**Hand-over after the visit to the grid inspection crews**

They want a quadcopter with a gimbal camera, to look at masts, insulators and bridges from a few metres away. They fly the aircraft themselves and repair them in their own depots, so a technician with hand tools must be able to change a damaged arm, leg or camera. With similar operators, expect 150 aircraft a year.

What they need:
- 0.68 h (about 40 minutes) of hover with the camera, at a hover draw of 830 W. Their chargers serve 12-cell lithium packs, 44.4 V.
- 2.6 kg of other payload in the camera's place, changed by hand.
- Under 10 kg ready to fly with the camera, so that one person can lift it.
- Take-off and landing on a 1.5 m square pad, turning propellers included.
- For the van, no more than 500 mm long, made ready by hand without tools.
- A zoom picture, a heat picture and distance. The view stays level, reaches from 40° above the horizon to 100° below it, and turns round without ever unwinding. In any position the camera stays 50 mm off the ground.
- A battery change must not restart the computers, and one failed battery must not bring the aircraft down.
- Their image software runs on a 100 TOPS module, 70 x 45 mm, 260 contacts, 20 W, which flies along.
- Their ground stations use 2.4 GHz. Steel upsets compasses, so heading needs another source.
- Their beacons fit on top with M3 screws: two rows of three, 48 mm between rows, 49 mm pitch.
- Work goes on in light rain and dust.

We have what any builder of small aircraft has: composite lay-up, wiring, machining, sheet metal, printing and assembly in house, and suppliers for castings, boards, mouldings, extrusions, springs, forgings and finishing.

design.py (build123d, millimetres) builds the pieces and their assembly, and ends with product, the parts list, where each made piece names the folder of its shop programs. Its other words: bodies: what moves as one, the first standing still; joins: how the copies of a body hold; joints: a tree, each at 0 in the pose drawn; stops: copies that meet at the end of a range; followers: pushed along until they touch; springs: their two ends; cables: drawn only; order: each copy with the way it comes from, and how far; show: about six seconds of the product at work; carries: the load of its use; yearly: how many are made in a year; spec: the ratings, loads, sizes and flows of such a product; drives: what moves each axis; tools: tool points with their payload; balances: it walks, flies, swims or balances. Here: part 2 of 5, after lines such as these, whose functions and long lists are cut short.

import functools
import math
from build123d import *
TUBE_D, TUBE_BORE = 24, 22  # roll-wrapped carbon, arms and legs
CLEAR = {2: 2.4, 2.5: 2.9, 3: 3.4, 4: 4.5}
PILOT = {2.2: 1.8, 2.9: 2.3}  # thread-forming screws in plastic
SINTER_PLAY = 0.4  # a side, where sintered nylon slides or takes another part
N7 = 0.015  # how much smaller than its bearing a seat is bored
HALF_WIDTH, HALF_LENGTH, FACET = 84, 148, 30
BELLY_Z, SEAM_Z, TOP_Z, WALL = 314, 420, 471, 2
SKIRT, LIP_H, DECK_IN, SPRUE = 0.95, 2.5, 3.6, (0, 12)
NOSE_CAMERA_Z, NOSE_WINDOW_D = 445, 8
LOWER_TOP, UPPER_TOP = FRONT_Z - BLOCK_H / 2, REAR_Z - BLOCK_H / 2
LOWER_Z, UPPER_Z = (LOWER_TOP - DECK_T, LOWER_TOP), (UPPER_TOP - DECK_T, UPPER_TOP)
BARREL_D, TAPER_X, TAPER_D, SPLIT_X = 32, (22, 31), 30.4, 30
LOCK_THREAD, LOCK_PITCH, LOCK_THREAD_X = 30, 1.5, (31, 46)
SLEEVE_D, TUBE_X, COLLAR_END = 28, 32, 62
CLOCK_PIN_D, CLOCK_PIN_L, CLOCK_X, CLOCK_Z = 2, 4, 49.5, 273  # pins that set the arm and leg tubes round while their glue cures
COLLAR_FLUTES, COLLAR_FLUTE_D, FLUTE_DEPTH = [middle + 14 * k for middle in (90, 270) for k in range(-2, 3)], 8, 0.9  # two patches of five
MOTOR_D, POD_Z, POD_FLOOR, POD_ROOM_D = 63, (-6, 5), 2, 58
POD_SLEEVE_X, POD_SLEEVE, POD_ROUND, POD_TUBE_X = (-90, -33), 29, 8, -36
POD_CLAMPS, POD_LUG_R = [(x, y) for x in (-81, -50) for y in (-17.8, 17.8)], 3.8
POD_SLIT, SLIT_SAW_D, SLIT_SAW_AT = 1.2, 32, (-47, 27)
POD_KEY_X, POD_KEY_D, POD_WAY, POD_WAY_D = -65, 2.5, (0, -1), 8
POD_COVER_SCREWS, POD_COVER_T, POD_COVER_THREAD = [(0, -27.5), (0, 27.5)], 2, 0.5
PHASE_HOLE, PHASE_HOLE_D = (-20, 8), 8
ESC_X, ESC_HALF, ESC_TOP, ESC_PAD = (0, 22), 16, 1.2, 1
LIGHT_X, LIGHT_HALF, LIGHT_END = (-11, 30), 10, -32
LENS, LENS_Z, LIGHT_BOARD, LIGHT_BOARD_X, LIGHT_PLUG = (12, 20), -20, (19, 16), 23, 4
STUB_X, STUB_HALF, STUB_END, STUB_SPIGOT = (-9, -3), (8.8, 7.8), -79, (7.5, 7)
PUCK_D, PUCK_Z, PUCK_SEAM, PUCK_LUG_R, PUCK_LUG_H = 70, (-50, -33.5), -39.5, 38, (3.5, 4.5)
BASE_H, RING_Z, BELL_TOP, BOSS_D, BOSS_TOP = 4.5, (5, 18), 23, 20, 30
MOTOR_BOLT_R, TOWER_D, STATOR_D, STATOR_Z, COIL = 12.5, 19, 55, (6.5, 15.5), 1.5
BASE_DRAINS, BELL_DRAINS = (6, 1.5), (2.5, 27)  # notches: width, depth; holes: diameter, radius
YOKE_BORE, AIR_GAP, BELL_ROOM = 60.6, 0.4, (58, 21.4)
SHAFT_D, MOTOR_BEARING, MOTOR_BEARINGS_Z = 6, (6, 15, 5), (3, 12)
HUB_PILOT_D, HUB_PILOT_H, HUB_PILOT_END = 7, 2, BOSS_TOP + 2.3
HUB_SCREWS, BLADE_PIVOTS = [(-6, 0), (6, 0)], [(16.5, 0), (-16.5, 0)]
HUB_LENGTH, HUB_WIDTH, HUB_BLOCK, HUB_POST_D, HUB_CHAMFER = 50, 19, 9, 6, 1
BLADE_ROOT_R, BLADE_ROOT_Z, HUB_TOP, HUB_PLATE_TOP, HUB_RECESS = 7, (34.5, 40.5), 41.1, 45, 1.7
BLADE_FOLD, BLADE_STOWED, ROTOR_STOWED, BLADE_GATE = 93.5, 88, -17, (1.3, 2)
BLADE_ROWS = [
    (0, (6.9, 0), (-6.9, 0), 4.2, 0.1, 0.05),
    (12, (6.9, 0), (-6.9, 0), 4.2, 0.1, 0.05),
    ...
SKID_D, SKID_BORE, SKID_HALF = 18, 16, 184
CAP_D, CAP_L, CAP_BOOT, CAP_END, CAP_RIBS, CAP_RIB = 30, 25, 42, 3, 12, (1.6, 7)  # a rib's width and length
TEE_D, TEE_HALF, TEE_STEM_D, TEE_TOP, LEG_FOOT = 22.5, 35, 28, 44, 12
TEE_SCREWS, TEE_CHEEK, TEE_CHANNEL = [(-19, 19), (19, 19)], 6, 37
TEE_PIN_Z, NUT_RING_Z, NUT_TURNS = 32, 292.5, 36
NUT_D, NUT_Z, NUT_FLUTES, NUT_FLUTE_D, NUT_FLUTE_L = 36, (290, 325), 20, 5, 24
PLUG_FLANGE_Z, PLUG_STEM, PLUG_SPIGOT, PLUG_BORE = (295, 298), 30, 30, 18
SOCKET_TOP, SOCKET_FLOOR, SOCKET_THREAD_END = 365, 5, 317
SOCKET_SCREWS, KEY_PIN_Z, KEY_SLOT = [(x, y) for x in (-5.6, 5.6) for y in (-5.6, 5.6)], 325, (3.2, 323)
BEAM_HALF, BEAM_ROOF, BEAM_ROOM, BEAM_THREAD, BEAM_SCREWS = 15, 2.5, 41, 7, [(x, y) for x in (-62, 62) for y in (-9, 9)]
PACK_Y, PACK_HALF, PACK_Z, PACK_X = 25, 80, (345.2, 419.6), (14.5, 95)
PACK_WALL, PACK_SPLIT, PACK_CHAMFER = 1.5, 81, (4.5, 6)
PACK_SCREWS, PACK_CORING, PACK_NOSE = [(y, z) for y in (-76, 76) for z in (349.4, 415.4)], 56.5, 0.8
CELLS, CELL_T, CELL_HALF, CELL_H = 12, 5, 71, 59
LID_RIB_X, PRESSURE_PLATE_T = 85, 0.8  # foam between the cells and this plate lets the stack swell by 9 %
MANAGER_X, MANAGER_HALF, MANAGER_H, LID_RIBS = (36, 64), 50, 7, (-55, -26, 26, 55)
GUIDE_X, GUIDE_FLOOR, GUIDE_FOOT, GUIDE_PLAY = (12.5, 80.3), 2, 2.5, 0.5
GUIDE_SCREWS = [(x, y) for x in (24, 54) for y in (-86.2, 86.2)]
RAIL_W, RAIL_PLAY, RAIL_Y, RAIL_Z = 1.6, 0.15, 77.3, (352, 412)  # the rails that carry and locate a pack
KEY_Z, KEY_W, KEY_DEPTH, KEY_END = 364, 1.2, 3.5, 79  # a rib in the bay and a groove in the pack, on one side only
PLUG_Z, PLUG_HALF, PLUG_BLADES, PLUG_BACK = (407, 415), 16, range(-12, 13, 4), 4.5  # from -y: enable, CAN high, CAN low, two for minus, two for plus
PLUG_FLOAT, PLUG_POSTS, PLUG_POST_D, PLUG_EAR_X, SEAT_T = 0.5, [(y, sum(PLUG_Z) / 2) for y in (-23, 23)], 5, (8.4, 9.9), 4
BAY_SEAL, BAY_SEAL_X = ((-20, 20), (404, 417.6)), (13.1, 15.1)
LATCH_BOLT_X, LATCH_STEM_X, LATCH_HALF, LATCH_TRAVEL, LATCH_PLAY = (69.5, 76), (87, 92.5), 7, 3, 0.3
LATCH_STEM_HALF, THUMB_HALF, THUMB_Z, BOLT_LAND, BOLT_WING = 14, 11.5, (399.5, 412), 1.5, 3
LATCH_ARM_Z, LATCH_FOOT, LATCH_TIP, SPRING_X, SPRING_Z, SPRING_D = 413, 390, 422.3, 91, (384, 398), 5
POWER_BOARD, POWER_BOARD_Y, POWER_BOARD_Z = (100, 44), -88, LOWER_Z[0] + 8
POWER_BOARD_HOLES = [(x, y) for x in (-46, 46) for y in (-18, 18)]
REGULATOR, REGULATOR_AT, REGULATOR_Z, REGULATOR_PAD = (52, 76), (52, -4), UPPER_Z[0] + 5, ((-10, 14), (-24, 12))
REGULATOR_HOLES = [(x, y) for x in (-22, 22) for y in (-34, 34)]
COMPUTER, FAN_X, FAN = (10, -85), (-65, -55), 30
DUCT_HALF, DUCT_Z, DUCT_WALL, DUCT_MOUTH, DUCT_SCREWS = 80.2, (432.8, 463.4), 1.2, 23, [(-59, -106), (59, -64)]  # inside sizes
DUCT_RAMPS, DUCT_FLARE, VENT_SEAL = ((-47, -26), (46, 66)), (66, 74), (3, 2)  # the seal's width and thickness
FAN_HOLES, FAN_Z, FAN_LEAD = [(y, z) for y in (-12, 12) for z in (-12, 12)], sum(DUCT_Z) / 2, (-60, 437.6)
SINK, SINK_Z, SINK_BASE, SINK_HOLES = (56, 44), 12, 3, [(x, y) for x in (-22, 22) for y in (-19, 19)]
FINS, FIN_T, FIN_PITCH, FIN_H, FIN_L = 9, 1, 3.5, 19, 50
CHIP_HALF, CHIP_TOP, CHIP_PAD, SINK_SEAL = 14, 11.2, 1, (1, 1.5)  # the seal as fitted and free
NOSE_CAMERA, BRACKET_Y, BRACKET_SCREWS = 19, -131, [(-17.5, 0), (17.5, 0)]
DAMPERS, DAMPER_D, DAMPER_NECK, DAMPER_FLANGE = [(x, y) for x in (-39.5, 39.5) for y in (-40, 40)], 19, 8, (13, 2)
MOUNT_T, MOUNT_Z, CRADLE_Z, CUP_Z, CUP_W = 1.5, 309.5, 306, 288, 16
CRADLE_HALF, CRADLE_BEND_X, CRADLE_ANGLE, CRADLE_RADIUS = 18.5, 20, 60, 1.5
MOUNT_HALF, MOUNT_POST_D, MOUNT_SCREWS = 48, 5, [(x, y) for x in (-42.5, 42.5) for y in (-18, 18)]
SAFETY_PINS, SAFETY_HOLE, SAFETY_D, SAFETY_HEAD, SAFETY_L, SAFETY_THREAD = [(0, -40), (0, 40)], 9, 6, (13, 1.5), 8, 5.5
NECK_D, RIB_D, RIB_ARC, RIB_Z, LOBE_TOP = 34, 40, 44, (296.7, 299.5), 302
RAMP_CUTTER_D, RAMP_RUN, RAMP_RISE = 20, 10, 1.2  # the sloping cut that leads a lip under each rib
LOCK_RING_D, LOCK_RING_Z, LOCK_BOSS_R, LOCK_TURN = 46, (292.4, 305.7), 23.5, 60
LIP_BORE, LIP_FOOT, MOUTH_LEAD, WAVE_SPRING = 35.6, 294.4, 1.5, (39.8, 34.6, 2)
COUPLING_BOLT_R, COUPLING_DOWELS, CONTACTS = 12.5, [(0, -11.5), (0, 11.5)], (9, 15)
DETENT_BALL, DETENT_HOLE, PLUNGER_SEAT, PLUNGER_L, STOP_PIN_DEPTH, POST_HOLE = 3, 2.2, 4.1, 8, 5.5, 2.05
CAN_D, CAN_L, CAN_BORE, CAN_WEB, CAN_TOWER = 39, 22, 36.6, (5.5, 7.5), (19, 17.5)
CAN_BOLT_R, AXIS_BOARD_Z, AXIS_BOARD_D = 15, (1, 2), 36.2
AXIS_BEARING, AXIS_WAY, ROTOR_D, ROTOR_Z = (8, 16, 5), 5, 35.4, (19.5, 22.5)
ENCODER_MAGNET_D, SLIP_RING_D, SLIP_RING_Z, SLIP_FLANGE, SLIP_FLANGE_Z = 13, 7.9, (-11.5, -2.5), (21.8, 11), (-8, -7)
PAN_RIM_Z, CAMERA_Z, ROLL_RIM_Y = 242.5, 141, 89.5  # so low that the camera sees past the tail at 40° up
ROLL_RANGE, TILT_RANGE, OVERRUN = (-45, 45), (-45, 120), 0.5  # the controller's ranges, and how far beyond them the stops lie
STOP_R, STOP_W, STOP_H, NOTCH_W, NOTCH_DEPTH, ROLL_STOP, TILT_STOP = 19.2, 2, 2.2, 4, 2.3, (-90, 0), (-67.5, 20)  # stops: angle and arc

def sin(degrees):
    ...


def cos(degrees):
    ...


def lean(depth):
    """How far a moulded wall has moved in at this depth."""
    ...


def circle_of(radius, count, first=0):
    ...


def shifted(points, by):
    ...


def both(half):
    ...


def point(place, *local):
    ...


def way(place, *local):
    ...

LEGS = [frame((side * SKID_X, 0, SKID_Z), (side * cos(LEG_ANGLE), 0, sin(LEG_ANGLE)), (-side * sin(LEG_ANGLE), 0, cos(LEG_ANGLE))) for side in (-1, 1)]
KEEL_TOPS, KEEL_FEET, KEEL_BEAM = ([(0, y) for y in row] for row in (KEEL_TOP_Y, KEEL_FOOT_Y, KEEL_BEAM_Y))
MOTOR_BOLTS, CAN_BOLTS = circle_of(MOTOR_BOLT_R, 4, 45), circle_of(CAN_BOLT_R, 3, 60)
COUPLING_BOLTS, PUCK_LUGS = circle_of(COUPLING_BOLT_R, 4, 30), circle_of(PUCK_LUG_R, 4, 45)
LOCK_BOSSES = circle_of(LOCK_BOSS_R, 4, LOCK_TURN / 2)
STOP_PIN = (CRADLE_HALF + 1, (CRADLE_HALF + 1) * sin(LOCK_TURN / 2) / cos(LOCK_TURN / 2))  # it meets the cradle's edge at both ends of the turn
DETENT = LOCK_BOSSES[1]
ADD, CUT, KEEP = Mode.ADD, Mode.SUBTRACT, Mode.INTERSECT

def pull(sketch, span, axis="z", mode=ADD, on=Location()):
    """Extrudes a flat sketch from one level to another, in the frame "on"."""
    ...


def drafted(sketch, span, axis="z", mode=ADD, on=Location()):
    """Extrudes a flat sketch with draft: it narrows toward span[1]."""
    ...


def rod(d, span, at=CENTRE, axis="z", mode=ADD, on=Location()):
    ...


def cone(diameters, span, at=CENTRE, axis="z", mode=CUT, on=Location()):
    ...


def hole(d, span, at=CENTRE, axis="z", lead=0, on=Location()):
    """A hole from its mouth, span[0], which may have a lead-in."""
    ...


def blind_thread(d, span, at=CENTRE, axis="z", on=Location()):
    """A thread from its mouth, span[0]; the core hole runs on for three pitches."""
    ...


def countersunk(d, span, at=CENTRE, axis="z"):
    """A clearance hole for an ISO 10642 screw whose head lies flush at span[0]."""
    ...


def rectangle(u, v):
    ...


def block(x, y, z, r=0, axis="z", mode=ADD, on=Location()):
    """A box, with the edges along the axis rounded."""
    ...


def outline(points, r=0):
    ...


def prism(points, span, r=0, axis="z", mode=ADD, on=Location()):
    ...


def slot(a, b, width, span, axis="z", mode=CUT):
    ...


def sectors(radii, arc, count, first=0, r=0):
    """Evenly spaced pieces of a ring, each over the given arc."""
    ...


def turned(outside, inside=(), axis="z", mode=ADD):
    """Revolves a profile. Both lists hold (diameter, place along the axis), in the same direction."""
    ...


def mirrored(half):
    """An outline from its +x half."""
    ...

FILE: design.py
# ======================================================================== Pods
def make_motor_pod():
    half = POD_SLEEVE / 2
    with BuildPart() as pod:
        with BuildSketch(mode=Mode.PRIVATE) as plan:
            Circle(MOTOR_D / 2)
            with Locations((POD_SLEEVE_X[0] / 2, 0)):
                Rectangle(-POD_SLEEVE_X[0], POD_SLEEVE)
            for x, y in POD_CLAMPS[::2]:
                with Locations((x, 0)):
                    SlotCenterToCenter(2 * abs(y), 2 * POD_LUG_R, rotation=90)
            corners = [v for v in plan.vertices() if abs(abs(v.Y) - half) < 0.01 and v.X > POD_SLEEVE_X[0] + 1]
            fillet([v for v in corners if v.X < POD_SLEEVE_X[1]], 3.2)
            fillet([v for v in plan.vertices() if abs(abs(v.Y) - half) < 0.01 and v.X > POD_SLEEVE_X[1]], 14)
        pull(plan.sketch, POD_Z)
        block(POD_SLEEVE_X, both(half), both(half), POD_ROUND, "x")
        with BuildSketch(mode=Mode.PRIVATE) as room:  # for the speed controller
            Circle(POD_ROOM_D / 2)
            with Locations(*POD_COVER_SCREWS):
                Circle(3, mode=CUT)
            fillet([v for v in room.vertices() if abs(v.Y) > 20 and abs(v.X) > 1], 3.2)
        pull(room.sketch, (POD_Z[0], POD_FLOOR), mode=CUT)
        hole(TUBE_D, (POD_SLEEVE_X[0], POD_TUBE_X), axis="x", lead=0.4)
        hole(POD_WAY_D, (POD_TUBE_X, 2 - POD_ROOM_D / 2), [POD_WAY], "x")
        for side in (-1, 1):
            slot((POD_SLEEVE_X[0], side * SLIT_SAW_AT[1]), (SLIT_SAW_AT[0], side * SLIT_SAW_AT[1]), SLIT_SAW_D, both(POD_SLIT / 2))
        hole(CLEAR[3], (POD_Z[1], 0), POD_CLAMPS)
        hole(3, (0, POD_Z[0]), POD_CLAMPS)
        hole(POD_KEY_D, (-half, 0), [(POD_KEY_X, 0)])
        countersunk(3, (POD_FLOOR, POD_Z[1]), MOTOR_BOLTS)
        hole(PHASE_HOLE_D, (POD_FLOOR, POD_Z[1]), [PHASE_HOLE])
        blind_thread(2.5, (POD_Z[0], POD_COVER_THREAD), POD_COVER_SCREWS)
    return pod.part


POD_COVER_Z = (POD_Z[0] - POD_COVER_T, POD_Z[0])


def pod_cover():
    """The disc that shuts a pod, with a pilot rim and two screw bosses. Its fence locates the speed controller, which it presses onto the heat pad."""
    rim, (x0, x1) = (POD_Z[0], POD_Z[0] + 1.5), ESC_X
    rod(MOTOR_D, POD_COVER_Z)
    with BuildSketch(mode=Mode.PRIVATE) as fence:
        add(outline(rectangle((x0 - 1.6, x1 + 1.6), both(ESC_HALF + 1.6))))
        add(outline(rectangle((x0 - SINTER_PLAY, x1 + SINTER_PLAY), both(ESC_HALF + SINTER_PLAY)), 1), mode=CUT)
        Rectangle(MOTOR_D, 2 * (ESC_HALF - 4), mode=CUT)
        Circle(POD_ROOM_D / 2 - 0.3, mode=KEEP)
        add(sectors((POD_ROOM_D / 2 - 1.5, POD_ROOM_D / 2 - 0.3), 24, 4, 45))
    pull(fence.sketch, rim)
    rod(7, (POD_COVER_Z[0] - 4, POD_COVER_Z[0]), POD_COVER_SCREWS)
    hole(CLEAR[2.5], (POD_Z[0], POD_COVER_Z[0] - 4), POD_COVER_SCREWS)
    hole(5, (POD_COVER_Z[0] - 4, POD_COVER_Z[0] - 1), POD_COVER_SCREWS)


def make_light_housing():
    with BuildPart() as housing:
        block(LIGHT_X, both(LIGHT_HALF), (LIGHT_END, POD_COVER_Z[0]), 2)
        block(LIGHT_X, both(LIGHT_HALF), (LIGHT_END, 0), 6, "x", KEEP)
        pod_cover()
        block((LIGHT_X[0] + 1.5, LIGHT_X[1] - 3), both(LIGHT_HALF - 2.5), (LIGHT_END + 2, 0), 2, "x", CUT)
        block((LIGHT_BOARD_X, LIGHT_BOARD_X + 1.5), both(LIGHT_BOARD[1] / 2 + 0.3), (POD_Z[0] - LIGHT_BOARD[0] - 2, POD_Z[0]), mode=CUT)
        for grow, x in ((0.25, LIGHT_X[1] - 2), (-1, LIGHT_X[1] - 4)):
            block((x, LIGHT_X[1]), both(LENS[0] / 2 + grow), (LENS_Z - LENS[1] / 2 - grow, LENS_Z + LENS[1] / 2 + grow), 4 + grow, "x", CUT)
        socket = (LIGHT_END, LIGHT_END + STUB_SPIGOT[1])  # for the antenna stub
        block((LIGHT_X[0], STUB_X[1] + 2), both(LIGHT_HALF), socket, 2)
        block((STUB_X[0] - 0.25, STUB_X[1] + 0.25), both(STUB_SPIGOT[0] + 0.25), socket, mode=CUT)
        hole(1.5, (LIGHT_END, LIGHT_END + 2), [(10, 0)])  # drain
    return housing.part


def make_light_lens():
    with BuildPart() as lens:
        block(both(LENS[0] / 2), both(LENS[1] / 2), (0, 2), 4)
    return lens.part


def make_light_board():
    with BuildPart() as board:
        block(both(LIGHT_BOARD[0] / 2), both(LIGHT_BOARD[1] / 2), (0, 1), 1)
    return board.part


def make_antenna_stub():
    with BuildPart() as stub:
        for z, half in zip((LIGHT_END, STUB_END), STUB_HALF):
            with BuildSketch(Plane.XY.offset(z)), Locations((sum(STUB_X) / 2, 0)):
                RectangleRounded(STUB_X[1] - STUB_X[0], 2 * half, 1.2)
        loft()
        block(STUB_X, both(STUB_SPIGOT[0]), (LIGHT_END, LIGHT_END + STUB_SPIGOT[1]))
        block((STUB_X[0] + 1.8, STUB_X[1] - 1.8), both(6), (STUB_END + 2, LIGHT_END + STUB_SPIGOT[1]), mode=CUT)  # for the dipole
        hole(1.5, (STUB_END, STUB_END + 2), [(STUB_X[1] - 2.6, 0)])  # drain
    return stub.part


PUCK_SCREW_Z = PUCK_SEAM + 2


def make_puck_base():
    floor = PUCK_Z[1] - 1.5
    with BuildPart() as base:
        pod_cover()
        block((-23, 23), both(15), (PUCK_Z[1], POD_COVER_Z[0]), 7)
        block((-30, -20), both(8), (PUCK_Z[1], PUCK_Z[1] + 11), 3, "y")  # nose over the coax bend
        rod(PUCK_D, (PUCK_SEAM, PUCK_Z[1]))
        for x, y in PUCK_LUGS:
            slot((0.85 * x, 0.85 * y), (x, y), 7, (PUCK_SEAM, PUCK_SEAM + PUCK_LUG_H[0]), mode=ADD)
        hole(PUCK_D - 3, (PUCK_SEAM, floor))
        block((-21.5, 21.5), both(13.5), (floor, POD_COVER_Z[0]), 5.5, mode=CUT)
        block((-20, -2), both(10), POD_COVER_Z, 4, mode=CUT)
        hole(5.5, (floor, PUCK_Z[1]), POD_COVER_SCREWS)  # for the driver
        hole(2.5, (PUCK_SEAM, PUCK_Z[1]), PUCK_LUGS)
        hole(4.6, (PUCK_SCREW_Z, PUCK_Z[1]), PUCK_LUGS)
    return base.part


def make_puck_lid():
    step = 3
    with BuildPart() as lid:
        rod(PUCK_D, (PUCK_Z[0], PUCK_SEAM))
        for x, y in PUCK_LUGS:
            slot((0.85 * x, 0.85 * y), (x, y), 7, (PUCK_SEAM - PUCK_LUG_H[1], PUCK_SEAM), mode=ADD)
        hole(PUCK_D - 3, (PUCK_SEAM, PUCK_Z[0] + step + 1.5))
        hole(PUCK_D - 25, (PUCK_SEAM, PUCK_Z[0] + 1.5))
        pull(sectors((PUCK_D / 2 - 11, PUCK_D / 2 + 1), 76, 1, 90), (PUCK_Z[0], PUCK_Z[0] + step), mode=CUT)
        hole(PILOT[2.2], (PUCK_SEAM, PUCK_SEAM - PUCK_LUG_H[1]), PUCK_LUGS)
    return lid.part


# ======================================================================== Propeller motors and propellers
TOWER_TOP = MOTOR_BEARINGS_Z[1] + MOTOR_BEARING[2]
BASE_OUTSIDE = [(MOTOR_D - 0.8, 0), (MOTOR_D, 0.4), (MOTOR_D, BASE_H), (TOWER_D + 2, BASE_H), (TOWER_D + 2, STATOR_Z[0]), (TOWER_D - 0.04, STATOR_Z[0]), (TOWER_D - 0.04, TOWER_TOP - 0.4), (TOWER_D - 0.84, TOWER_TOP)]
BASE_SHOULDER = (MOTOR_BEARING[1] - 2, (MOTOR_BEARINGS_Z[0] + MOTOR_BEARING[2], MOTOR_BEARINGS_Z[1]))
BASE_DRAIN_RUNS = list(zip(circle_of(MOTOR_D / 2 - 6, 4), circle_of(MOTOR_D / 2 + 4, 4)))
BASE_GROOVE_Z, BELL_GROOVE_Z, BOSS_GROOVE_Z = (2, 3), (20, 21), (26, 27)


def band_groove(d, span):
    turned([(d + 2, span[0]), (d + 2, span[1])], [(d - 1, span[0]), (d - 1, span[1])], mode=CUT)


def make_motor_base():
    with BuildPart() as base:
        turned(BASE_OUTSIDE)
        band_groove(MOTOR_D, BASE_GROOVE_Z)
        hole(BASE_SHOULDER[0], (0, TOWER_TOP))
        hole(MOTOR_BEARING[1] - N7, (0, BASE_SHOULDER[1][0]), lead=0.3)
        hole(MOTOR_BEARING[1] - N7, (TOWER_TOP, BASE_SHOULDER[1][1]), lead=0.3)
        pull(sectors((16, MOTOR_D / 2 - 2.2), 76, 4, 0, 3.2), (0, BASE_H), mode=CUT)  # windows
        for ends in BASE_DRAIN_RUNS:  # rain leaves an upright motor here
            slot(*ends, BASE_DRAINS[0], (0, BASE_DRAINS[1]))
        hole(3, (0, BASE_H), MOTOR_BOLTS)
    return base.part


BELL_SPIGOT_Z = STATOR_Z[1] + 0.8
BELL_OUTSIDE = [(YOKE_BORE - 0.66, BELL_SPIGOT_Z), (YOKE_BORE - 0.06, BELL_SPIGOT_Z + 0.3), (YOKE_BORE - 0.06, RING_Z[1]), (MOTOR_D, RING_Z[1]), (MOTOR_D, BELL_TOP - 0.6), (MOTOR_D - 1.2, BELL_TOP),
                (BOSS_D, BELL_TOP), (BOSS_D, BOSS_TOP - 0.4), (BOSS_D - 0.8, BOSS_TOP)]
BELL_HUB_D = 8.4  # bears on the upper inner ring


def make_motor_bell():
    with BuildPart() as bell:
        turned(BELL_OUTSIDE)
        band_groove(MOTOR_D, BELL_GROOVE_Z)
        band_groove(BOSS_D, BOSS_GROOVE_Z)
        hole(BELL_ROOM[0], (BELL_SPIGOT_Z, BELL_ROOM[1]))
        rod(BELL_HUB_D, (TOWER_TOP, BELL_ROOM[1]))
        hole(SHAFT_D - 0.03, (BOSS_TOP, TOWER_TOP), lead=0.3)
        hole(3, (BOSS_TOP, BELL_ROOM[1]), HUB_SCREWS)
        hole(BELL_DRAINS[0], (BELL_TOP, BELL_ROOM[1]), circle_of(BELL_DRAINS[1], 4))  # and an inverted one here
    return bell.part


SHAFT_END = MOTOR_BEARINGS_Z[0] + 0.5  # short of the bearing's face, so that the screw clamps both inner rings and their spacer against the bell
SHAFT_OUTSIDE = [(SHAFT_D - 0.6, SHAFT_END), (SHAFT_D, SHAFT_END + 0.3), (SHAFT_D, BOSS_TOP), (HUB_PILOT_D - 0.05, BOSS_TOP), (HUB_PILOT_D - 0.05, BOSS_TOP + HUB_PILOT_H - 0.3), (HUB_PILOT_D - 0.65, BOSS_TOP + HUB_PILOT_H)]
SHAFT_THREAD = (SHAFT_END, SHAFT_END + 8)


def make_motor_shaft():
    with BuildPart() as shaft:
        turned(SHAFT_OUTSIDE)
        blind_thread(3, SHAFT_THREAD)
    return shaft.part


HUB_ENDS = [(x, 0) for x in both((HUB_LENGTH - HUB_WIDTH) / 2)]


def make_propeller_hub():
    with BuildPart() as hub:
        slot(*HUB_ENDS, HUB_WIDTH, (BOSS_TOP, BLADE_ROOT_Z[0]), mode=ADD)
        block(both(HUB_BLOCK), both(HUB_WIDTH / 2), (BLADE_ROOT_Z[0], HUB_TOP))
        rod(HUB_POST_D, (BLADE_ROOT_Z[0], HUB_TOP), BLADE_PIVOTS)
        hole(3, (HUB_TOP, BOSS_TOP), BLADE_PIVOTS)
        hole(CLEAR[3], (HUB_TOP, BOSS_TOP), HUB_SCREWS)
        hole(HUB_PILOT_D, (BOSS_TOP, HUB_PILOT_END))
    return hub.part


def make_hub_plate():
    with BuildPart() as plate:
        slot(*HUB_ENDS, HUB_WIDTH, (HUB_TOP, HUB_PLATE_TOP), mode=ADD)
        chamfer(plate.faces().sort_by(Axis.Z)[-1].edges(), HUB_CHAMFER)
        slot(*HUB_ENDS, HUB_WIDTH - 7, (HUB_PLATE_TOP - HUB_RECESS, HUB_PLATE_TOP))
        hole(CLEAR[3], (HUB_PLATE_TOP, HUB_TOP), HUB_SCREWS + BLADE_PIVOTS)
    return plate.part


AEROFOIL = ((0, 0), (0.12, 0.68), (0.35, 1), (0.7, 0.62), (1, 0))  # share of the chord, share of the camber


def blade_face(x, nose, tail, lift, camber, hand):
    points = [Vector(x, hand * (nose[0] + f * (tail[0] - nose[0])), nose[1] + f * (tail[1] - nose[1]) + lift + rise * camber) for f, rise in AEROFOIL]
    return Edge.make_spline(points, parameters=[f for f, _ in AEROFOIL])


def blade_section(x, nose, tail, edge, upper, lower, hand):
    top, bottom = blade_face(x, nose, tail, edge / 2, upper, hand), blade_face(x, nose, tail, -edge / 2, lower, hand)
    return Wire([top, Edge.make_line(top @ 1, bottom @ 1), bottom, Edge.make_line(bottom @ 0, top @ 0)])


@functools.cache
def blade(hand):
    half = (BLADE_ROOT_Z[1] - BLADE_ROOT_Z[0]) / 2
    with BuildPart() as wing:
        add(Solid.make_loft([blade_section(*row, hand) for row in BLADE_ROWS], ruled=True))
        rod(2 * BLADE_ROOT_R, both(half))
        block((-BLADE_ROOT_R, 1 - BLADE_ROOT_R), both(BLADE_GATE[0]), both(BLADE_GATE[1]))  # where the gate is cut off
        hole(HUB_POST_D + 0.2, both(half))
    return wing.part


def make_ccw_blade():
    return blade(1)


def make_cw_blade():
    return blade(-1)


# ======================================================================== Legs
SOCKET_THREAD = 9
BEAM_CORNERS = [point(LEGS[1], x, 0, SOCKET_TOP)[::2] for x in (LOCK_THREAD / 2, -LOCK_THREAD / 2)]


def make_leg_beam():
    """Carries both leg sockets under the lower deck"""
    outer, inner = BEAM_CORNERS
    with BuildPart() as beam:
        prism(mirrored([inner, outer, (outer[0], LOWER_Z[0])]), both(BEAM_HALF), axis="y")
        block(both(BEAM_ROOM), both(BEAM_HALF - 2), (inner[1], LOWER_Z[0] - BEAM_ROOF), 5.2, mode=CUT)
        blind_thread(3, (LOWER_Z[0], LOWER_Z[0] - BEAM_THREAD), BEAM_SCREWS)
        hole(CLEAR[3], (LOWER_Z[0], LOWER_Z[0] - BEAM_ROOF), KEEL_BEAM)
        for leg in LEGS:
            blind_thread(4, (SOCKET_TOP - 1, SOCKET_TOP + SOCKET_THREAD), SOCKET_SCREWS, on=leg)  # from outside the face, so that no skin closes the mouth
    return beam.part


SOCKET_MOUTH = PLUG_FLANGE_Z[1]
SOCKET_OUTSIDE = [(SLEEVE_D, SOCKET_MOUTH), (LOCK_THREAD, SOCKET_MOUTH + 1), (LOCK_THREAD, SOCKET_THREAD_END), (SLEEVE_D, SOCKET_THREAD_END), (SLEEVE_D, SOCKET_TOP - 0.4), (SLEEVE_D - 0.8, SOCKET_TOP)]
SOCKET_BORE = (TUBE_D, (SOCKET_MOUTH, SOCKET_TOP - SOCKET_FLOOR))


def make_leg_socket():
    with BuildPart() as socket:
        turned(SOCKET_OUTSIDE)
        hole(*SOCKET_BORE, lead=0.5)
        hole(CLEAR[4], (SOCKET_TOP, SOCKET_TOP - SOCKET_FLOOR), SOCKET_SCREWS)
        hole(3, both(SLEEVE_D / 2), [(0, KEY_PIN_Z)], "x")
    return socket.part


PLUG_ENDS = (PLUG_FLANGE_Z[0] - PLUG_SPIGOT, PLUG_FLANGE_Z[1] + PLUG_STEM)
PLUG_OUTSIDE = [(TUBE_BORE - 1.2, PLUG_ENDS[0]), (TUBE_BORE - 0.2, PLUG_ENDS[0] + 0.5), (TUBE_BORE - 0.2, PLUG_FLANGE_Z[0]), (SLEEVE_D, PLUG_FLANGE_Z[0]), (SLEEVE_D, PLUG_FLANGE_Z[1]),
                (TUBE_D - 0.07, PLUG_FLANGE_Z[1]), (TUBE_D - 0.07, PLUG_ENDS[1] - 0.8), (TUBE_D - 1.67, PLUG_ENDS[1])]


def make_leg_plug():
    with BuildPart() as plug:
        turned(PLUG_OUTSIDE)
        hole(PLUG_BORE, PLUG_ENDS)
        hole(CLOCK_PIN_D, (TUBE_BORE / 2, 0), [(0, CLOCK_Z)], "y")
        block(both(TUBE_D), both(KEY_SLOT[0] / 2), (KEY_SLOT[1], PLUG_ENDS[1]), mode=CUT)  # keys on the socket's pin
    return plug.part


NUT_OUTSIDE = [(NUT_D - 4, NUT_Z[0]), (NUT_D, NUT_Z[0] + 2), (NUT_D, NUT_Z[1] - 1.5), (NUT_D - 3, NUT_Z[1])]
NUT_THREAD_Z = (SOCKET_MOUTH + 0.5, SOCKET_THREAD_END)
NUT_INSIDE = [(TUBE_D + 0.5, NUT_Z[0]), (TUBE_D + 0.5, PLUG_FLANGE_Z[0]), (TAPER_D, PLUG_FLANGE_Z[0]), (TAPER_D, NUT_THREAD_Z[0]), (LOCK_THREAD, NUT_THREAD_Z[0]), (LOCK_THREAD, NUT_THREAD_Z[1]), (TAPER_D, NUT_THREAD_Z[1]), (TAPER_D, NUT_Z[1])]

NUT_GROOVE = (TUBE_D + 2.4, (NUT_RING_Z - 1, NUT_RING_Z + 1))  # for an O-ring 24 x 1.5 that keeps the nut from running loose


def make_leg_nut():
    with BuildPart() as nut:
        turned(NUT_OUTSIDE, NUT_INSIDE)
        hole(*NUT_GROOVE)
        hole(NUT_FLUTE_D, (NUT_Z[1], NUT_Z[1] - NUT_FLUTE_L), circle_of(NUT_D / 2 + NUT_FLUTE_D / 2 - FLUTE_DEPTH, NUT_FLUTES))
    return nut.part


def make_skid_tee():
    with BuildPart() as tee:
        prism(mirrored([(TEE_HALF - 1, 0), (TEE_HALF - 1, 12), (TEE_STEM_D / 2 + 1, TEE_TOP - 2)]), both(TEE_CHEEK), axis="x")
        block(both(TEE_CHEEK - 2.5), both(TEE_HALF), (0, TEE_CHANNEL), mode=CUT)  # the channel between the two gussets
        rod(8, both(TEE_CHEEK), TEE_SCREWS, "x")
        rod(TEE_D, both(TEE_HALF), axis="y")
        cone((TEE_D - 1, TEE_STEM_D), (0, LEG_FOOT - 2), mode=ADD)
        rod(TEE_STEM_D, (LEG_FOOT - 2, TEE_TOP))
        hole(SKID_D, both(TEE_HALF), axis="y")
        hole(TUBE_D, (TEE_TOP, LEG_FOOT), lead=0.6)
        block(both(0.75), both(TEE_HALF), (0, TEE_TOP), mode=CUT)
        hole(CLEAR[3], both(TEE_CHEEK), TEE_SCREWS, "x")
        hole(3, both(TEE_STEM_D / 2), [(0, TEE_PIN_Z)], "x")  # a pin keeps the skid from turning on the leg
    return tee.part


def make_skid_cap():
    with BuildPart() as cap:
        turned([(CAP_D - 5, -CAP_END), (CAP_D, -0.5), (CAP_D, CAP_L - CAP_END - 2), (CAP_D - 4, CAP_L - CAP_END), (SKID_D + 4.5, CAP_L - CAP_END), (SKID_D + 2, CAP_BOOT)])
        shoulder = CAP_L - CAP_END
        for k in range(CAP_RIBS):
            prism([(SKID_D / 2, shoulder), (CAP_D / 2 - 2, shoulder), (SKID_D / 2 + 1, shoulder + CAP_RIB[1]), (SKID_D / 2, shoulder + CAP_RIB[1])], both(CAP_RIB[0] / 2), axis="y", on=Rot(0, 0, 360 * k / CAP_RIBS))
        hole(SKID_D - 0.6, (CAP_BOOT, 0))
    return cap.part


# ======================================================================== Packs
GUIDE_HALF, GUIDE_ROOF = PACK_HALF + GUIDE_PLAY, SEAM_Z
PACK_ROOM_Z = (PACK_Z[0] + PACK_WALL, PACK_Z[1] - PACK_WALL)
CELL_Z = (PACK_ROOM_Z[0] + 0.7, PACK_ROOM_Z[0] + 0.7 + CELL_H)


def bay_room():
    """The room in a bay, with notches that leave its rails standing."""
    floor, half = LOWER_TOP + GUIDE_FLOOR, RAIL_W / 2
    with BuildSketch() as mouth:
        add(outline(rectangle(both(GUIDE_HALF), (floor, GUIDE_ROOF))))
    with BuildPart() as room:
        drafted(mouth.sketch, (GUIDE_X[1], GUIDE_X[0] + PACK_WALL), "x")
        with BuildPart(mode=Mode.PRIVATE) as rails:
            for side in (-1, 1):
                block(GUIDE_X, (side * RAIL_Y - half, side * RAIL_Y + half), (floor, GUIDE_ROOF))
            for z in RAIL_Z:
                block(GUIDE_X, both(GUIDE_HALF), (z - half, z + half))
            drafted(outline(rectangle(both(PACK_HALF + RAIL_PLAY), (PACK_Z[0], PACK_Z[1] + RAIL_PLAY))), (PACK_SPLIT, GUIDE_X[0]), "x", CUT)
        add(rails.part, mode=CUT)
    return room.part


def along_key(grow, depth, span, mode=ADD):
    """Rib, groove or the groove's wall, at the pack's +y side. All widen toward the pack's nose."""
    draft = lean(span[1] - span[0])
    half = KEY_W / 2 + grow + draft
    drafted(outline(rectangle((PACK_HALF - depth - draft, GUIDE_HALF + 1.2), (KEY_Z - half, KEY_Z + half))), span, "x", mode)

def make_battery_guide():
    """The bay that a pack slides into"""
    back, top, side = GUIDE_X[0] + PACK_WALL, GUIDE_ROOF + PACK_WALL, GUIDE_HALF + PACK_WALL
    with BuildPart() as guide:
        prism(mirrored([(side + lean(top - LOWER_TOP), LOWER_TOP), (side, top)]), GUIDE_X, axis="x")
        block((LATCH_BOLT_X[0] - 2.4, GUIDE_X[1]), both(LATCH_HALF + 2.6), (top, LATCH_TIP + 0.5))
        block((GUIDE_X[1], HALF_WIDTH - SKIRT - 0.25), both(LATCH_HALF + 2.6), (GUIDE_ROOF, SEAM_Z + LIP_H))  # keeps the bolt down from the cover's skirt to its own pocket
        drafted(outline(rectangle((GUIDE_X[1] - 1.9, GUIDE_X[1] - 0.4), both(side - 0.4))), (top, UPPER_Z[0] - 0.2))  # a rib up to the deck keeps the roof down over the bolt
        for x, y in GUIDE_SCREWS:
            block((x - 5, x + 5), (math.copysign(side, y), y + math.copysign(4, y)), (LOWER_TOP, LOWER_TOP + GUIDE_FOOT))
        add(bay_room(), mode=CUT)
        along_key(0, KEY_DEPTH - GUIDE_PLAY, (back, KEY_END))
        block((22, 72), both(76), (LOWER_TOP, LOWER_TOP + GUIDE_FLOOR + 1), 5, mode=CUT)
        block((20, 62), both(72), (GUIDE_ROOF - 1, top), 5, mode=CUT)
        block((GUIDE_X[0], back), both(70), (LOWER_TOP + 12, PLUG_Z[0] - 10), 5, "x", CUT)
        drafted(outline(rectangle((LATCH_BOLT_X[0] - 0.8, LATCH_BOLT_X[1] + 0.3), both(LATCH_HALF + 1))), (LATCH_TIP + 0.5, GUIDE_ROOF - 1), mode=CUT)
        block((back - SEAT_T, back), both(BAY_SEAL[0][1] + 1.5), (BAY_SEAL[1][0] - 1.5, BAY_SEAL[1][1] + 1.5))  # the plug's seat
        rod(PLUG_POST_D + 2.5, (back - SEAT_T, back), PLUG_POSTS, "x")
        rod(PLUG_POST_D, (PLUG_EAR_X[0] - 0.1, back), PLUG_POSTS, "x")
        hole(PILOT[2.2], (PLUG_EAR_X[0] - 0.1, back), PLUG_POSTS, "x")
        block((BAY_SEAL_X[0], back), *BAY_SEAL, mode=CUT)
        block((back - SEAT_T, back), *plug_window(PLUG_FLOAT), mode=CUT)
        hole(CLEAR[3], (LOWER_TOP + GUIDE_FOOT, LOWER_TOP), GUIDE_SCREWS)
    return guide.part


def plug_window(play):
    return both(PLUG_HALF + play), (PLUG_Z[0] - play, PLUG_Z[1] + play)


def pack_skin(end):
    with BuildPart() as skin:
        drafted(outline(rectangle(both(PACK_HALF), PACK_Z), 1.5), (PACK_SPLIT, end), "x")
    return skin.part


def key_groove(mode=CUT):
    along_key(GUIDE_PLAY, KEY_DEPTH, (PACK_X[0], KEY_END + GUIDE_PLAY), mode)


def make_pack_case():
    floor = PACK_X[0] + PACK_WALL
    with BuildPart() as case:
        add(pack_skin(PACK_X[0]))
        chamfer(case.faces().sort_by(Axis.X)[0].edges(), PACK_NOSE)
        skin = case.part
        drafted(outline(rectangle(both(PACK_HALF - PACK_WALL), PACK_ROOM_Z)), (PACK_SPLIT, floor), "x", CUT)
        for y, z in PACK_SCREWS:  # corner columns, cored from the closed end
            out_y, out_z = math.copysign(1, y), math.copysign(1, z - sum(PACK_Z) / 2)
            drafted(outline(rectangle((y - 4.2 * out_y, y + 9 * out_y), (z - 4.2 * out_z, z + 9 * out_z)), 4.2), (floor, PACK_SPLIT), "x")
        along_key(GUIDE_PLAY + PACK_WALL, KEY_DEPTH + PACK_WALL, (floor, PACK_SPLIT))
        block((PACK_X[0], PACK_X[0] + SEAT_T), both(PLUG_HALF + 4), (PLUG_Z[0] - 0.1, PACK_Z[1]))  # the socket's seat
        add(skin, mode=KEEP)
        key_groove()
        hole(PILOT[2.9], (PACK_SPLIT, PACK_CORING + 2.5), PACK_SCREWS, "x")
        cone((4.4, 4.4 - 2 * lean(PACK_CORING - PACK_X[0])), (PACK_X[0], PACK_CORING), PACK_SCREWS, "x")
        drafted(outline(rectangle(both(LATCH_HALF + 0.6), (PACK_ROOM_Z[1] - 1, PACK_Z[1] + 1))), (PACK_SPLIT, LATCH_BOLT_X[0] - 1.6), "x", CUT)
        across_plug, height = plug_window(0.1)
        block((PACK_X[0], PACK_X[0] + SEAT_T), across_plug, height, mode=CUT)
        block((PACK_X[0], PACK_X[0] + 1), both(PLUG_HALF + 2.1), height, mode=CUT)
    return case.part


def pack_side_view(inset=0):
    x, (low, high), (dx, dz) = PACK_X[1] - inset, (PACK_Z[0] + inset, PACK_Z[1] - inset), PACK_CHAMFER
    return [(PACK_SPLIT, low), (x - dx, low), (x, low + dz), (x, high - dz), (x - dx, high), (PACK_SPLIT, high)]


def make_pack_lid():
    """Bedded on the case in sealant. Its trough parts the latch from the cells, and drains over the sill under the thumb pad"""
    grip, sill, wing = (PACK_Z[0] + 14, PACK_Z[0] + 30), LATCH_FOOT - LATCH_TRAVEL, LATCH_HALF + BOLT_WING + SINTER_PLAY
    trough_x, trough_z = LATCH_BOLT_X[0] - 2, LATCH_ARM_Z - LATCH_TRAVEL - LATCH_PLAY
    with BuildPart() as lid:
        prism(pack_side_view(), both(PACK_HALF), axis="y")
        prism(pack_side_view(PACK_WALL), both(PACK_HALF - PACK_WALL), axis="y", mode=CUT)
        rod(8, (PACK_SPLIT, PACK_X[1]), PACK_SCREWS, "x")
        block((LID_RIB_X, PACK_X[1]), both(LATCH_STEM_HALF + 2), (SPRING_Z[0] - 1.5, PACK_Z[1]))
        block((LID_RIB_X, PACK_X[1]), both(36.5), (grip[0] - 1.5, grip[1] + 1.5), 5.5, "x")
        for y in LID_RIBS:  # they back the pressure plate
            block((LID_RIB_X, PACK_X[1]), (y - 0.6, y + 0.6), PACK_Z)
        block((PACK_SPLIT, LID_RIB_X), both(wing + 1.2), (trough_z - 1.2, PACK_Z[1]))
        prism(pack_side_view(), both(PACK_HALF), axis="y", mode=KEEP)
        block((trough_x - 1.2, PACK_SPLIT), both(wing + 1.2), (trough_z - 1.2, PACK_ROOM_Z[1] - 0.3))
        block((trough_x, PACK_SPLIT), both(wing), (trough_z, PACK_Z[1]), mode=CUT)
        block((LID_RIB_X + PACK_WALL, PACK_X[1]), both(35), grip, 4, "x", CUT)  # finger grip
        hole(3.2, (PACK_SPLIT, PACK_X[1]), PACK_SCREWS, "x")
        hole(6, (PACK_SPLIT + 2.5, PACK_X[1]), PACK_SCREWS, "x")
        block((LATCH_STEM_X[0] - LATCH_PLAY, LATCH_STEM_X[1] + LATCH_PLAY), both(LATCH_STEM_HALF + SINTER_PLAY), (sill, PACK_Z[1]), mode=CUT)
        block((LATCH_STEM_X[1], PACK_X[1]), both(THUMB_HALF + SINTER_PLAY), (sill, PACK_Z[1]), mode=CUT)
        block((PACK_SPLIT, LATCH_STEM_X[0]), both(LATCH_HALF + SINTER_PLAY), (trough_z, PACK_Z[1]), mode=CUT)
        hole(SPRING_D + 0.6, (sill, SPRING_Z[0]), [(SPRING_X, 0)])
        hole(1.5, (PACK_X[1], SPRING_X), [(0, SPRING_Z[0] + 0.8)], "x")  # drain
    return lid.part


def make_pack_latch():
    """A sprung bolt with a ribbed thumb pad, flush with the lid; its slope rides under the guide's roof as the pack goes in"""
    (b0, b1), (s0, s1), top, face = LATCH_BOLT_X, LATCH_STEM_X, PACK_Z[1], PACK_X[1]
    with BuildPart() as latch:
        block(LATCH_STEM_X, both(LATCH_STEM_HALF), (LATCH_FOOT, top))
        block((s1, face), both(THUMB_HALF), (LATCH_FOOT, top))
        prism(pack_side_view(), both(LATCH_STEM_HALF), axis="y", mode=KEEP)
        prism([(b0, LATCH_ARM_Z), (s0, LATCH_ARM_Z), (s0, top), (b1, top), (b1, LATCH_TIP), (b1 - BOLT_LAND, LATCH_TIP), (b0, top - 0.3)], both(LATCH_HALF), axis="y")
        block((b0, PACK_SPLIT - 1), both(LATCH_HALF + BOLT_WING), (LATCH_ARM_Z, PACK_ROOM_Z[1] - lean(PACK_SPLIT - b0)))
        block((face - 4, face), both(THUMB_HALF - 1.5), THUMB_Z, 1.5, "x", CUT)
        hole(1, both(THUMB_HALF), [(face - share * PACK_CHAMFER[0], top - (1 - share) * PACK_CHAMFER[1]) for share in (0.15, 0.45, 0.75)], "y")
        hole(SPRING_D + 0.6, (LATCH_FOOT, SPRING_Z[1]), [(SPRING_X, 0)])
    return latch.part


LATCH_WIRE = 0.5


def make_latch_spring():
    return sleeve(SPRING_D, SPRING_D - 2 * LATCH_WIRE, (0, SPRING_Z[1] - SPRING_Z[0]))


# ======================================================================== Avionics
def make_power_board():
    with BuildPart() as board:
        block(both(POWER_BOARD[0] / 2), both(POWER_BOARD[1] / 2), (0, 1.6), 2)
        hole(3.2, (0, 1.6), POWER_BOARD_HOLES)
    return board.part


def make_regulator_board():
    with BuildPart() as board:
        block(both(REGULATOR[0] / 2), both(REGULATOR[1] / 2), (0, 1.6), 2)
        hole(3.2, (0, 1.6), REGULATOR_HOLES)
    return board.part


def sink_section():
    points = [(-SINK[1] / 2, SINK_BASE), (-SINK[1] / 2, 0), (SINK[1] / 2, 0), (SINK[1] / 2, SINK_BASE)]
    for k in range(FINS):
        y = ((FINS - 1) / 2 - k) * FIN_PITCH
        points += [(y + FIN_T / 2, SINK_BASE), (y + FIN_T / 2, SINK_BASE + FIN_H), (y - FIN_T / 2, SINK_BASE + FIN_H), (y - FIN_T / 2, SINK_BASE)]
    return points


def make_heat_sink():
    with BuildPart() as sink:
        prism(sink_section(), both(SINK[0] / 2), axis="x")
        for end in (-1, 1):  # lands for the seal
            block((end * FIN_L / 2, end * SINK[0] / 2), both(SINK[1] / 2), (SINK_BASE, SINK_BASE + FIN_H), mode=CUT)
        hole(CLEAR[2.5], (SINK_BASE, 0), SINK_HOLES)
    return sink.part


FAN_SCREWS = shifted(FAN_HOLES, (COMPUTER[1], FAN_Z))
SINK_TOP, DUCT_WAIST = UPPER_TOP + SINK_Z + SINK_BASE, FAN / 2 + 0.3
FIN_WAY = (both(FIN_L / 2 + SINTER_PLAY), both(((FINS - 1) * FIN_PITCH + FIN_T) / 2 + SINTER_PLAY))
VENT_WAY = ((COMPUTER[1] - DUCT_MOUTH, COMPUTER[1] + DUCT_MOUTH), DUCT_Z)
VENT_FRAME = [(a - VENT_SEAL[0], b + VENT_SEAL[0]) for a, b in VENT_WAY]


def tunnel(grow):
    """The air's way from the left vents to the right ones, which rises over the boards."""
    (low, high), ((a, b), (c, d)), bridge, reach = DUCT_Z, DUCT_RAMPS, SINK_TOP + SINK_SEAL[0] + DUCT_WALL, DUCT_HALF + 1
    side = [(-reach, high), (-reach, low), (a, low), (b, bridge), (c, bridge), (d, low), (reach, low), (reach, high)]
    half = [(DUCT_FLARE[0], DUCT_WAIST), (DUCT_FLARE[1], DUCT_MOUTH), (reach, DUCT_MOUTH)]
    plan = shifted(mirrored(half + [(x, -y) for x, y in half[::-1]]), (0, COMPUTER[1]))
    with BuildPart() as way_through:
        for points, span, axis, mode in ((side, both(HALF_LENGTH), "y", ADD), (plan, (UPPER_TOP, TOP_Z), "z", KEEP)):
            with BuildSketch(mode=Mode.PRIVATE) as view:
                add(outline(points))
                if grow:
                    offset(amount=grow, kind=Kind.INTERSECTION)
            pull(view.sketch, span, axis, mode)
    return way_through.part


def make_air_duct():
    """A closed tunnel, sealed to the cover and to the heat sink's base: only the fan and the fins stand in the outside air, and rain runs out by the vents."""
    middle = COMPUTER[1]
    with BuildPart() as duct:
        add(tunnel(DUCT_WALL))
        for end in (-1, 1):
            block((end * (DUCT_HALF - DUCT_WALL), end * DUCT_HALF), *VENT_FRAME)
        for x, y in DUCT_SCREWS:
            wall = middle + math.copysign(DUCT_WAIST, y - middle)
            block((x - 4, x + 4), (wall, y + math.copysign(4, y - middle)), (UPPER_TOP, UPPER_TOP + 2))
            block((x - 4, x + 4), (wall - DUCT_WALL, wall + DUCT_WALL), (UPPER_TOP, FAN_Z - FAN / 4))
        block(both(DUCT_HALF), both(HALF_LENGTH), (UPPER_TOP, TOP_Z), mode=KEEP)
        add(tunnel(0), mode=CUT)
        block((FAN_X[1], FAN_X[1] + DUCT_WALL), (middle - DUCT_WAIST, middle + DUCT_WAIST), DUCT_Z)  # bulkhead
        rod(7, (FAN_X[1], FAN_X[1] + 7), FAN_SCREWS, "x")
        hole(PILOT[2.9], (FAN_X[1], FAN_X[1] + 7), FAN_SCREWS, "x")
        hole(FAN - 3, (FAN_X[1], FAN_X[1] + 7), [(middle, FAN_Z)], "x")
        block((FAN_X[1], FAN_X[1] + DUCT_WALL), (middle - 2, middle + 2), (DUCT_Z[0], FAN_Z), mode=CUT)  # drain
        block(*FIN_WAY, (SINK_Z, FAN_Z - UPPER_TOP), mode=CUT, on=Pos(*COMPUTER, UPPER_TOP))
        hole(2, (middle + DUCT_MOUTH, middle + DUCT_WAIST), [FAN_LEAD], "y")  # the fan's lead, bedded in silicone
        hole(CLEAR[3], (UPPER_TOP + 2, UPPER_TOP), DUCT_SCREWS)
    return duct.part


def make_camera_bracket():
    height = NOSE_CAMERA_Z - UPPER_TOP
    with BuildPart() as bracket:
        block(both(BRACKET_SCREWS[1][0] + 4), both(7), (0, 2), 3)
        block(both(NOSE_CAMERA / 2 + 2), both(7), (0, height + 6))
        block(both(NOSE_CAMERA / 2), both(7), (height - NOSE_CAMERA / 2, height + 6), mode=CUT)
        hole(CLEAR[2], both(NOSE_CAMERA), [(0, height)], "x")
        hole(CLEAR[3], (2, 0), BRACKET_SCREWS)
    return bracket.part


# ======================================================================== Gimbal mount
def make_damper_plate():
    z = (MOUNT_Z, MOUNT_Z + MOUNT_T)
    with BuildPart() as plate:
        block(both(MOUNT_HALF), both(MOUNT_HALF), z, 8)
        block(both(35), both(33), z, 8, mode=CUT)
        hole(DAMPER_NECK, z, DAMPERS)
        hole(CLEAR[3], z, MOUNT_SCREWS + SAFETY_PINS)
    return plate.part


SAFETY_OUTSIDE = [(SAFETY_HEAD[0], -SAFETY_L - SAFETY_HEAD[1]), (SAFETY_HEAD[0], -SAFETY_L), (SAFETY_D, -SAFETY_L), (SAFETY_D, 0)]


def make_safety_pin():
    """Hangs clear in a hole of the cradle, and catches the payload if a ball pulls out"""
    with BuildPart() as pin:
        turned(SAFETY_OUTSIDE)
        blind_thread(3, (0, -SAFETY_THREAD))
    return pin.part


CRADLE_RUN = (CRADLE_Z - CUP_Z) * cos(CRADLE_ANGLE) / sin(CRADLE_ANGLE)
CRADLE_HALF_L = DAMPERS[-1][1] + CUP_W / 2


def cradle_holes(z):
    block(both(CONTACTS[0] / 2 + 1), both(CONTACTS[1] / 2 - 1), z, 2, mode=CUT)
    hole(CLEAR[3], z, COUPLING_BOLTS)
    hole(SAFETY_HOLE, z, SAFETY_PINS)
    hole(DETENT_HOLE, z, [DETENT, (-DETENT[0], DETENT[1])])


def make_damper_cradle():
    """A bent spider: four wings step down to the seats of the balls."""
    tip, thick = DAMPERS[-1][0] + CUP_W / 2, MOUNT_T * sin(CRADLE_ANGLE / 2) / cos(CRADLE_ANGLE / 2)
    knee, foot = CRADLE_BEND_X, CRADLE_BEND_X + CRADLE_RUN
    with BuildPart() as cradle:
        with BuildSketch(mode=Mode.PRIVATE) as section:
            add(outline([(0, CRADLE_Z), (knee, CRADLE_Z), (foot, CUP_Z), (tip, CUP_Z), (tip, CUP_Z + MOUNT_T), (foot + thick, CUP_Z + MOUNT_T), (knee + thick, CRADLE_Z + MOUNT_T), (0, CRADLE_Z + MOUNT_T)]))
            for r, corners in ((CRADLE_RADIUS, (knee, foot + thick)), (CRADLE_RADIUS + MOUNT_T, (knee + thick, foot))):
                fillet([v for v in section.vertices() if any(abs(v.X - x) < 1e-4 for x in corners)], r)
            mirror(about=Plane.YZ)
        pull(section.sketch, both(CRADLE_HALF_L), "y")
        with BuildSketch(mode=Mode.PRIVATE) as plan:
            Rectangle(2 * CRADLE_HALF, 2 * DAMPERS[-1][1])
            with Locations(*[(0, y) for y in both(DAMPERS[-1][1])]):
                SlotOverall(2 * tip, CUP_W)
        pull(plan.sketch, (CUP_Z, CRADLE_Z + MOUNT_T), mode=KEEP)
        hole(DAMPER_NECK, (CUP_Z, CUP_Z + MOUNT_T), DAMPERS)
        cradle_holes((CRADLE_Z, CRADLE_Z + MOUNT_T))
    return cradle.part


def bayonet(span):
    """Three ribs on the neck, with the cutter's radius at their roots."""
    with BuildSketch() as ribs:
        Circle(NECK_D / 2)
        add(sectors((1, RIB_D / 2), RIB_ARC, 3, 90))
        fillet([v for v in ribs.vertices() if abs(math.hypot(v.X, v.Y) - NECK_D / 2) < 0.01 and abs(v.Y) > 0.01], 2.7)
    pull(ribs.sketch, span)


def make_coupling_socket():
    with BuildPart() as socket:
        rod(NECK_D, (RIB_Z[1], CRADLE_Z))
        bayonet((RIB_Z[1], LOBE_TOP))
        block(both(CONTACTS[0] / 2), both(CONTACTS[1] / 2), (RIB_Z[1], CRADLE_Z), 2.2, mode=CUT)
        hole(3, (CRADLE_Z, RIB_Z[1]), COUPLING_BOLTS)
        hole(2, (RIB_Z[1], CRADLE_Z), COUPLING_DOWELS)
    return socket.part


LOCK_RING_BORE, LOCK_RING_GROOVE = NECK_D + 0.3, (RIB_D + 0.4, (RIB_Z[0], LOBE_TOP + WAVE_SPRING[2]))


def make_coupling_ring():
    """A wave spring under its roof draws its three lips, and with them the gimbal's head, up against the socket with 80 N"""
    with BuildPart() as ring:
        with BuildSketch(mode=Mode.PRIVATE) as plan:
            Circle(LOCK_RING_D / 2)
            with Locations(*LOCK_BOSSES):
                Circle(4)  # thumb bosses
            fillet([v for v in plan.vertices() if abs(math.hypot(v.X, v.Y) - LOCK_RING_D / 2) < 0.01 and abs(v.Y) > 1], 3.2)
        pull(plan.sketch, LOCK_RING_Z)
        hole(LOCK_RING_BORE, LOCK_RING_Z)
        hole(*LOCK_RING_GROOVE)
        hole(LOCK_RING_GROOVE[0], (LOCK_RING_Z[0], LIP_FOOT), lead=MOUTH_LEAD)  # the mouth centres the ribs
        hole(LIP_BORE, (LIP_FOOT, RIB_Z[0]))
        pull(sectors((NECK_D / 2 - 4, LOCK_RING_GROOVE[0] / 2), RIB_ARC + 20, 3, 90 - LOCK_TURN, 2.2), (LIP_FOOT, RIB_Z[0]), mode=CUT)
        hole(2, (LOCK_RING_Z[1], LOCK_RING_Z[1] - STOP_PIN_DEPTH - 1.2), [STOP_PIN])
        hole(PLUNGER_SEAT, (LOCK_RING_Z[1], LOCK_RING_Z[1] - PLUNGER_L), [DETENT])
    return ring.part


HEAD_FLANGE_Z, HEAD_ROOM = (PAN_RIM_Z, PAN_RIM_Z + 2), (18, (PAN_RIM_Z - AXIS_BOARD_Z[0], RIB_Z[1] - 5))
HEAD_WAIST = (24, (PAN_RIM_Z + 12, LOCK_RING_Z[0] - 6))  # saves weight between the slip ring and the coupling
SLIP_RING_SEAT, HEAD_SCREWS = (SLIP_FLANGE[0] + 0.2, (HEAD_ROOM[1][0], PAN_RIM_Z - SLIP_FLANGE_Z[0])), circle_of(CAN_BOLT_R, 3, 30)
RAMPS = [Rot(0, 0, 90 + 120 * k - RIB_ARC / 2) * Pos((NECK_D + RAMP_CUTTER_D) / 2 + 0.2, 0, RIB_Z[0]) for k in range(3)]  # at the end of each rib


def make_gimbal_head():
    with BuildPart() as head:
        rod(CAN_BORE - 0.1, (HEAD_ROOM[1][0], PAN_RIM_Z))
        rod(CAN_D, HEAD_FLANGE_Z)
        rod(NECK_D, (HEAD_FLANGE_Z[1], RIB_Z[1]))
        bayonet(RIB_Z)
        with BuildSketch(mode=Mode.PRIVATE) as cutter:
            SlotCenterPoint((0, -RAMP_RUN / 2), (0, 0), RAMP_CUTTER_D)
        for ramp in RAMPS:
            extrude(ramp * cutter.sketch, math.hypot(RAMP_RUN, RAMP_RISE), dir=way(ramp, 0, -RAMP_RUN, RAMP_RISE), mode=CUT)
        for x, y in HEAD_SCREWS:
            slot((x, y), (2 * x, 2 * y), 5.6, (HEAD_FLANGE_Z[1], RIB_Z[1]))
        turned([(NECK_D + 2, z) for z in HEAD_WAIST[1]], [(HEAD_WAIST[0], z) for z in HEAD_WAIST[1]], mode=CUT)
        hole(CLEAR[2.5], (HEAD_FLANGE_Z[1], HEAD_ROOM[1][0]), HEAD_SCREWS)
        hole(*HEAD_ROOM)
        hole(*SLIP_RING_SEAT)
        block(both(CONTACTS[0] / 2), both(CONTACTS[1] / 2), (HEAD_ROOM[1][1], RIB_Z[1]), 2.2, mode=CUT)
        hole(POST_HOLE, (RIB_Z[1], RIB_Z[1] - 3), COUPLING_DOWELS[1:])
        slot(COUPLING_DOWELS[0], (0, -CAN_BOLT_R), POST_HOLE, (RIB_Z[1] - 3, RIB_Z[1]))
    return head.part


# ======================================================================== Gimbal
AXIS_BEARINGS_Z = (CAN_WEB[0], CAN_TOWER[1] - AXIS_BEARING[2])
CAN_SHOULDER = (AXIS_BEARING[1] - 2, (CAN_WEB[0] + AXIS_BEARING[2], AXIS_BEARINGS_Z[1]))
CAN_LEAD_HOLE = (13, 0)


def stop_arc(middle, arc, width):
    """A round-ended piece of the circle on which the stops lie."""
    with BuildSketch() as shape:
        SlotArc(Edge.make_circle(STOP_R, start_angle=middle - arc / 2, end_angle=middle + arc / 2), width)
    return shape.sketch


def notch(stop, travel):
    """The middle and the arc of the notch in a can's rim in which a stop has its travel."""
    return stop[0] + sum(travel) / 2, stop[1] + travel[1] - travel[0] + 2 * OVERRUN - math.degrees((NOTCH_W - STOP_W) / STOP_R)


ROLL_NOTCH, TILT_NOTCH = notch(ROLL_STOP, ROLL_RANGE), notch(TILT_STOP, TILT_RANGE)


def make_motor_can(rim_notch=None):
    with BuildPart() as can:
        rod(CAN_D, (0, CAN_L))
        hole(CAN_BORE, (0, AXIS_BOARD_Z[1]))
        with BuildSketch(mode=Mode.PRIVATE) as room:
            Circle(CAN_BORE / 2)
            for x, y in CAN_BOLTS:
                SlotCenterPoint((1.25 * x, 1.25 * y), (x, y), 5.4, mode=CUT)
            fillet([v for v in room.vertices() if abs(math.hypot(v.X, v.Y) - CAN_BORE / 2) < 0.01 and abs(v.Y) > 0.01], 2.2)
        pull(room.sketch, (AXIS_BOARD_Z[1], CAN_WEB[0]), mode=CUT)
        hole(CAN_BORE, (CAN_L, CAN_WEB[1]))
        rod(CAN_TOWER[0] - 0.04, (CAN_WEB[1], CAN_TOWER[1]))
        hole(CAN_SHOULDER[0], (0, CAN_L))
        hole(AXIS_BEARING[1] - N7, (CAN_WEB[0], CAN_SHOULDER[1][0]), lead=0.3)
        hole(AXIS_BEARING[1] - N7, (CAN_TOWER[1], CAN_SHOULDER[1][1]), lead=0.3)
        hole(2.5, (AXIS_BOARD_Z[1], CAN_WEB[1]), CAN_BOLTS)
        hole(3, CAN_WEB, [CAN_LEAD_HOLE])
        if rim_notch:
            pull(stop_arc(*rim_notch, NOTCH_W), (CAN_L - NOTCH_DEPTH, CAN_L), mode=CUT)
    return can.part


def make_roll_can():
    return make_motor_can(ROLL_NOTCH)


def make_tilt_can():
    return make_motor_can(TILT_NOTCH)


ROTOR_END, ROTOR_SPIGOT = AXIS_BOARD_Z[1] + 0.4, (33, CAN_TOWER[1] + 0.8)
ROTOR_GROOVE = (7.6, (CAN_WEB[0] - 0.9, CAN_WEB[0]))  # for a DIN 471 circlip
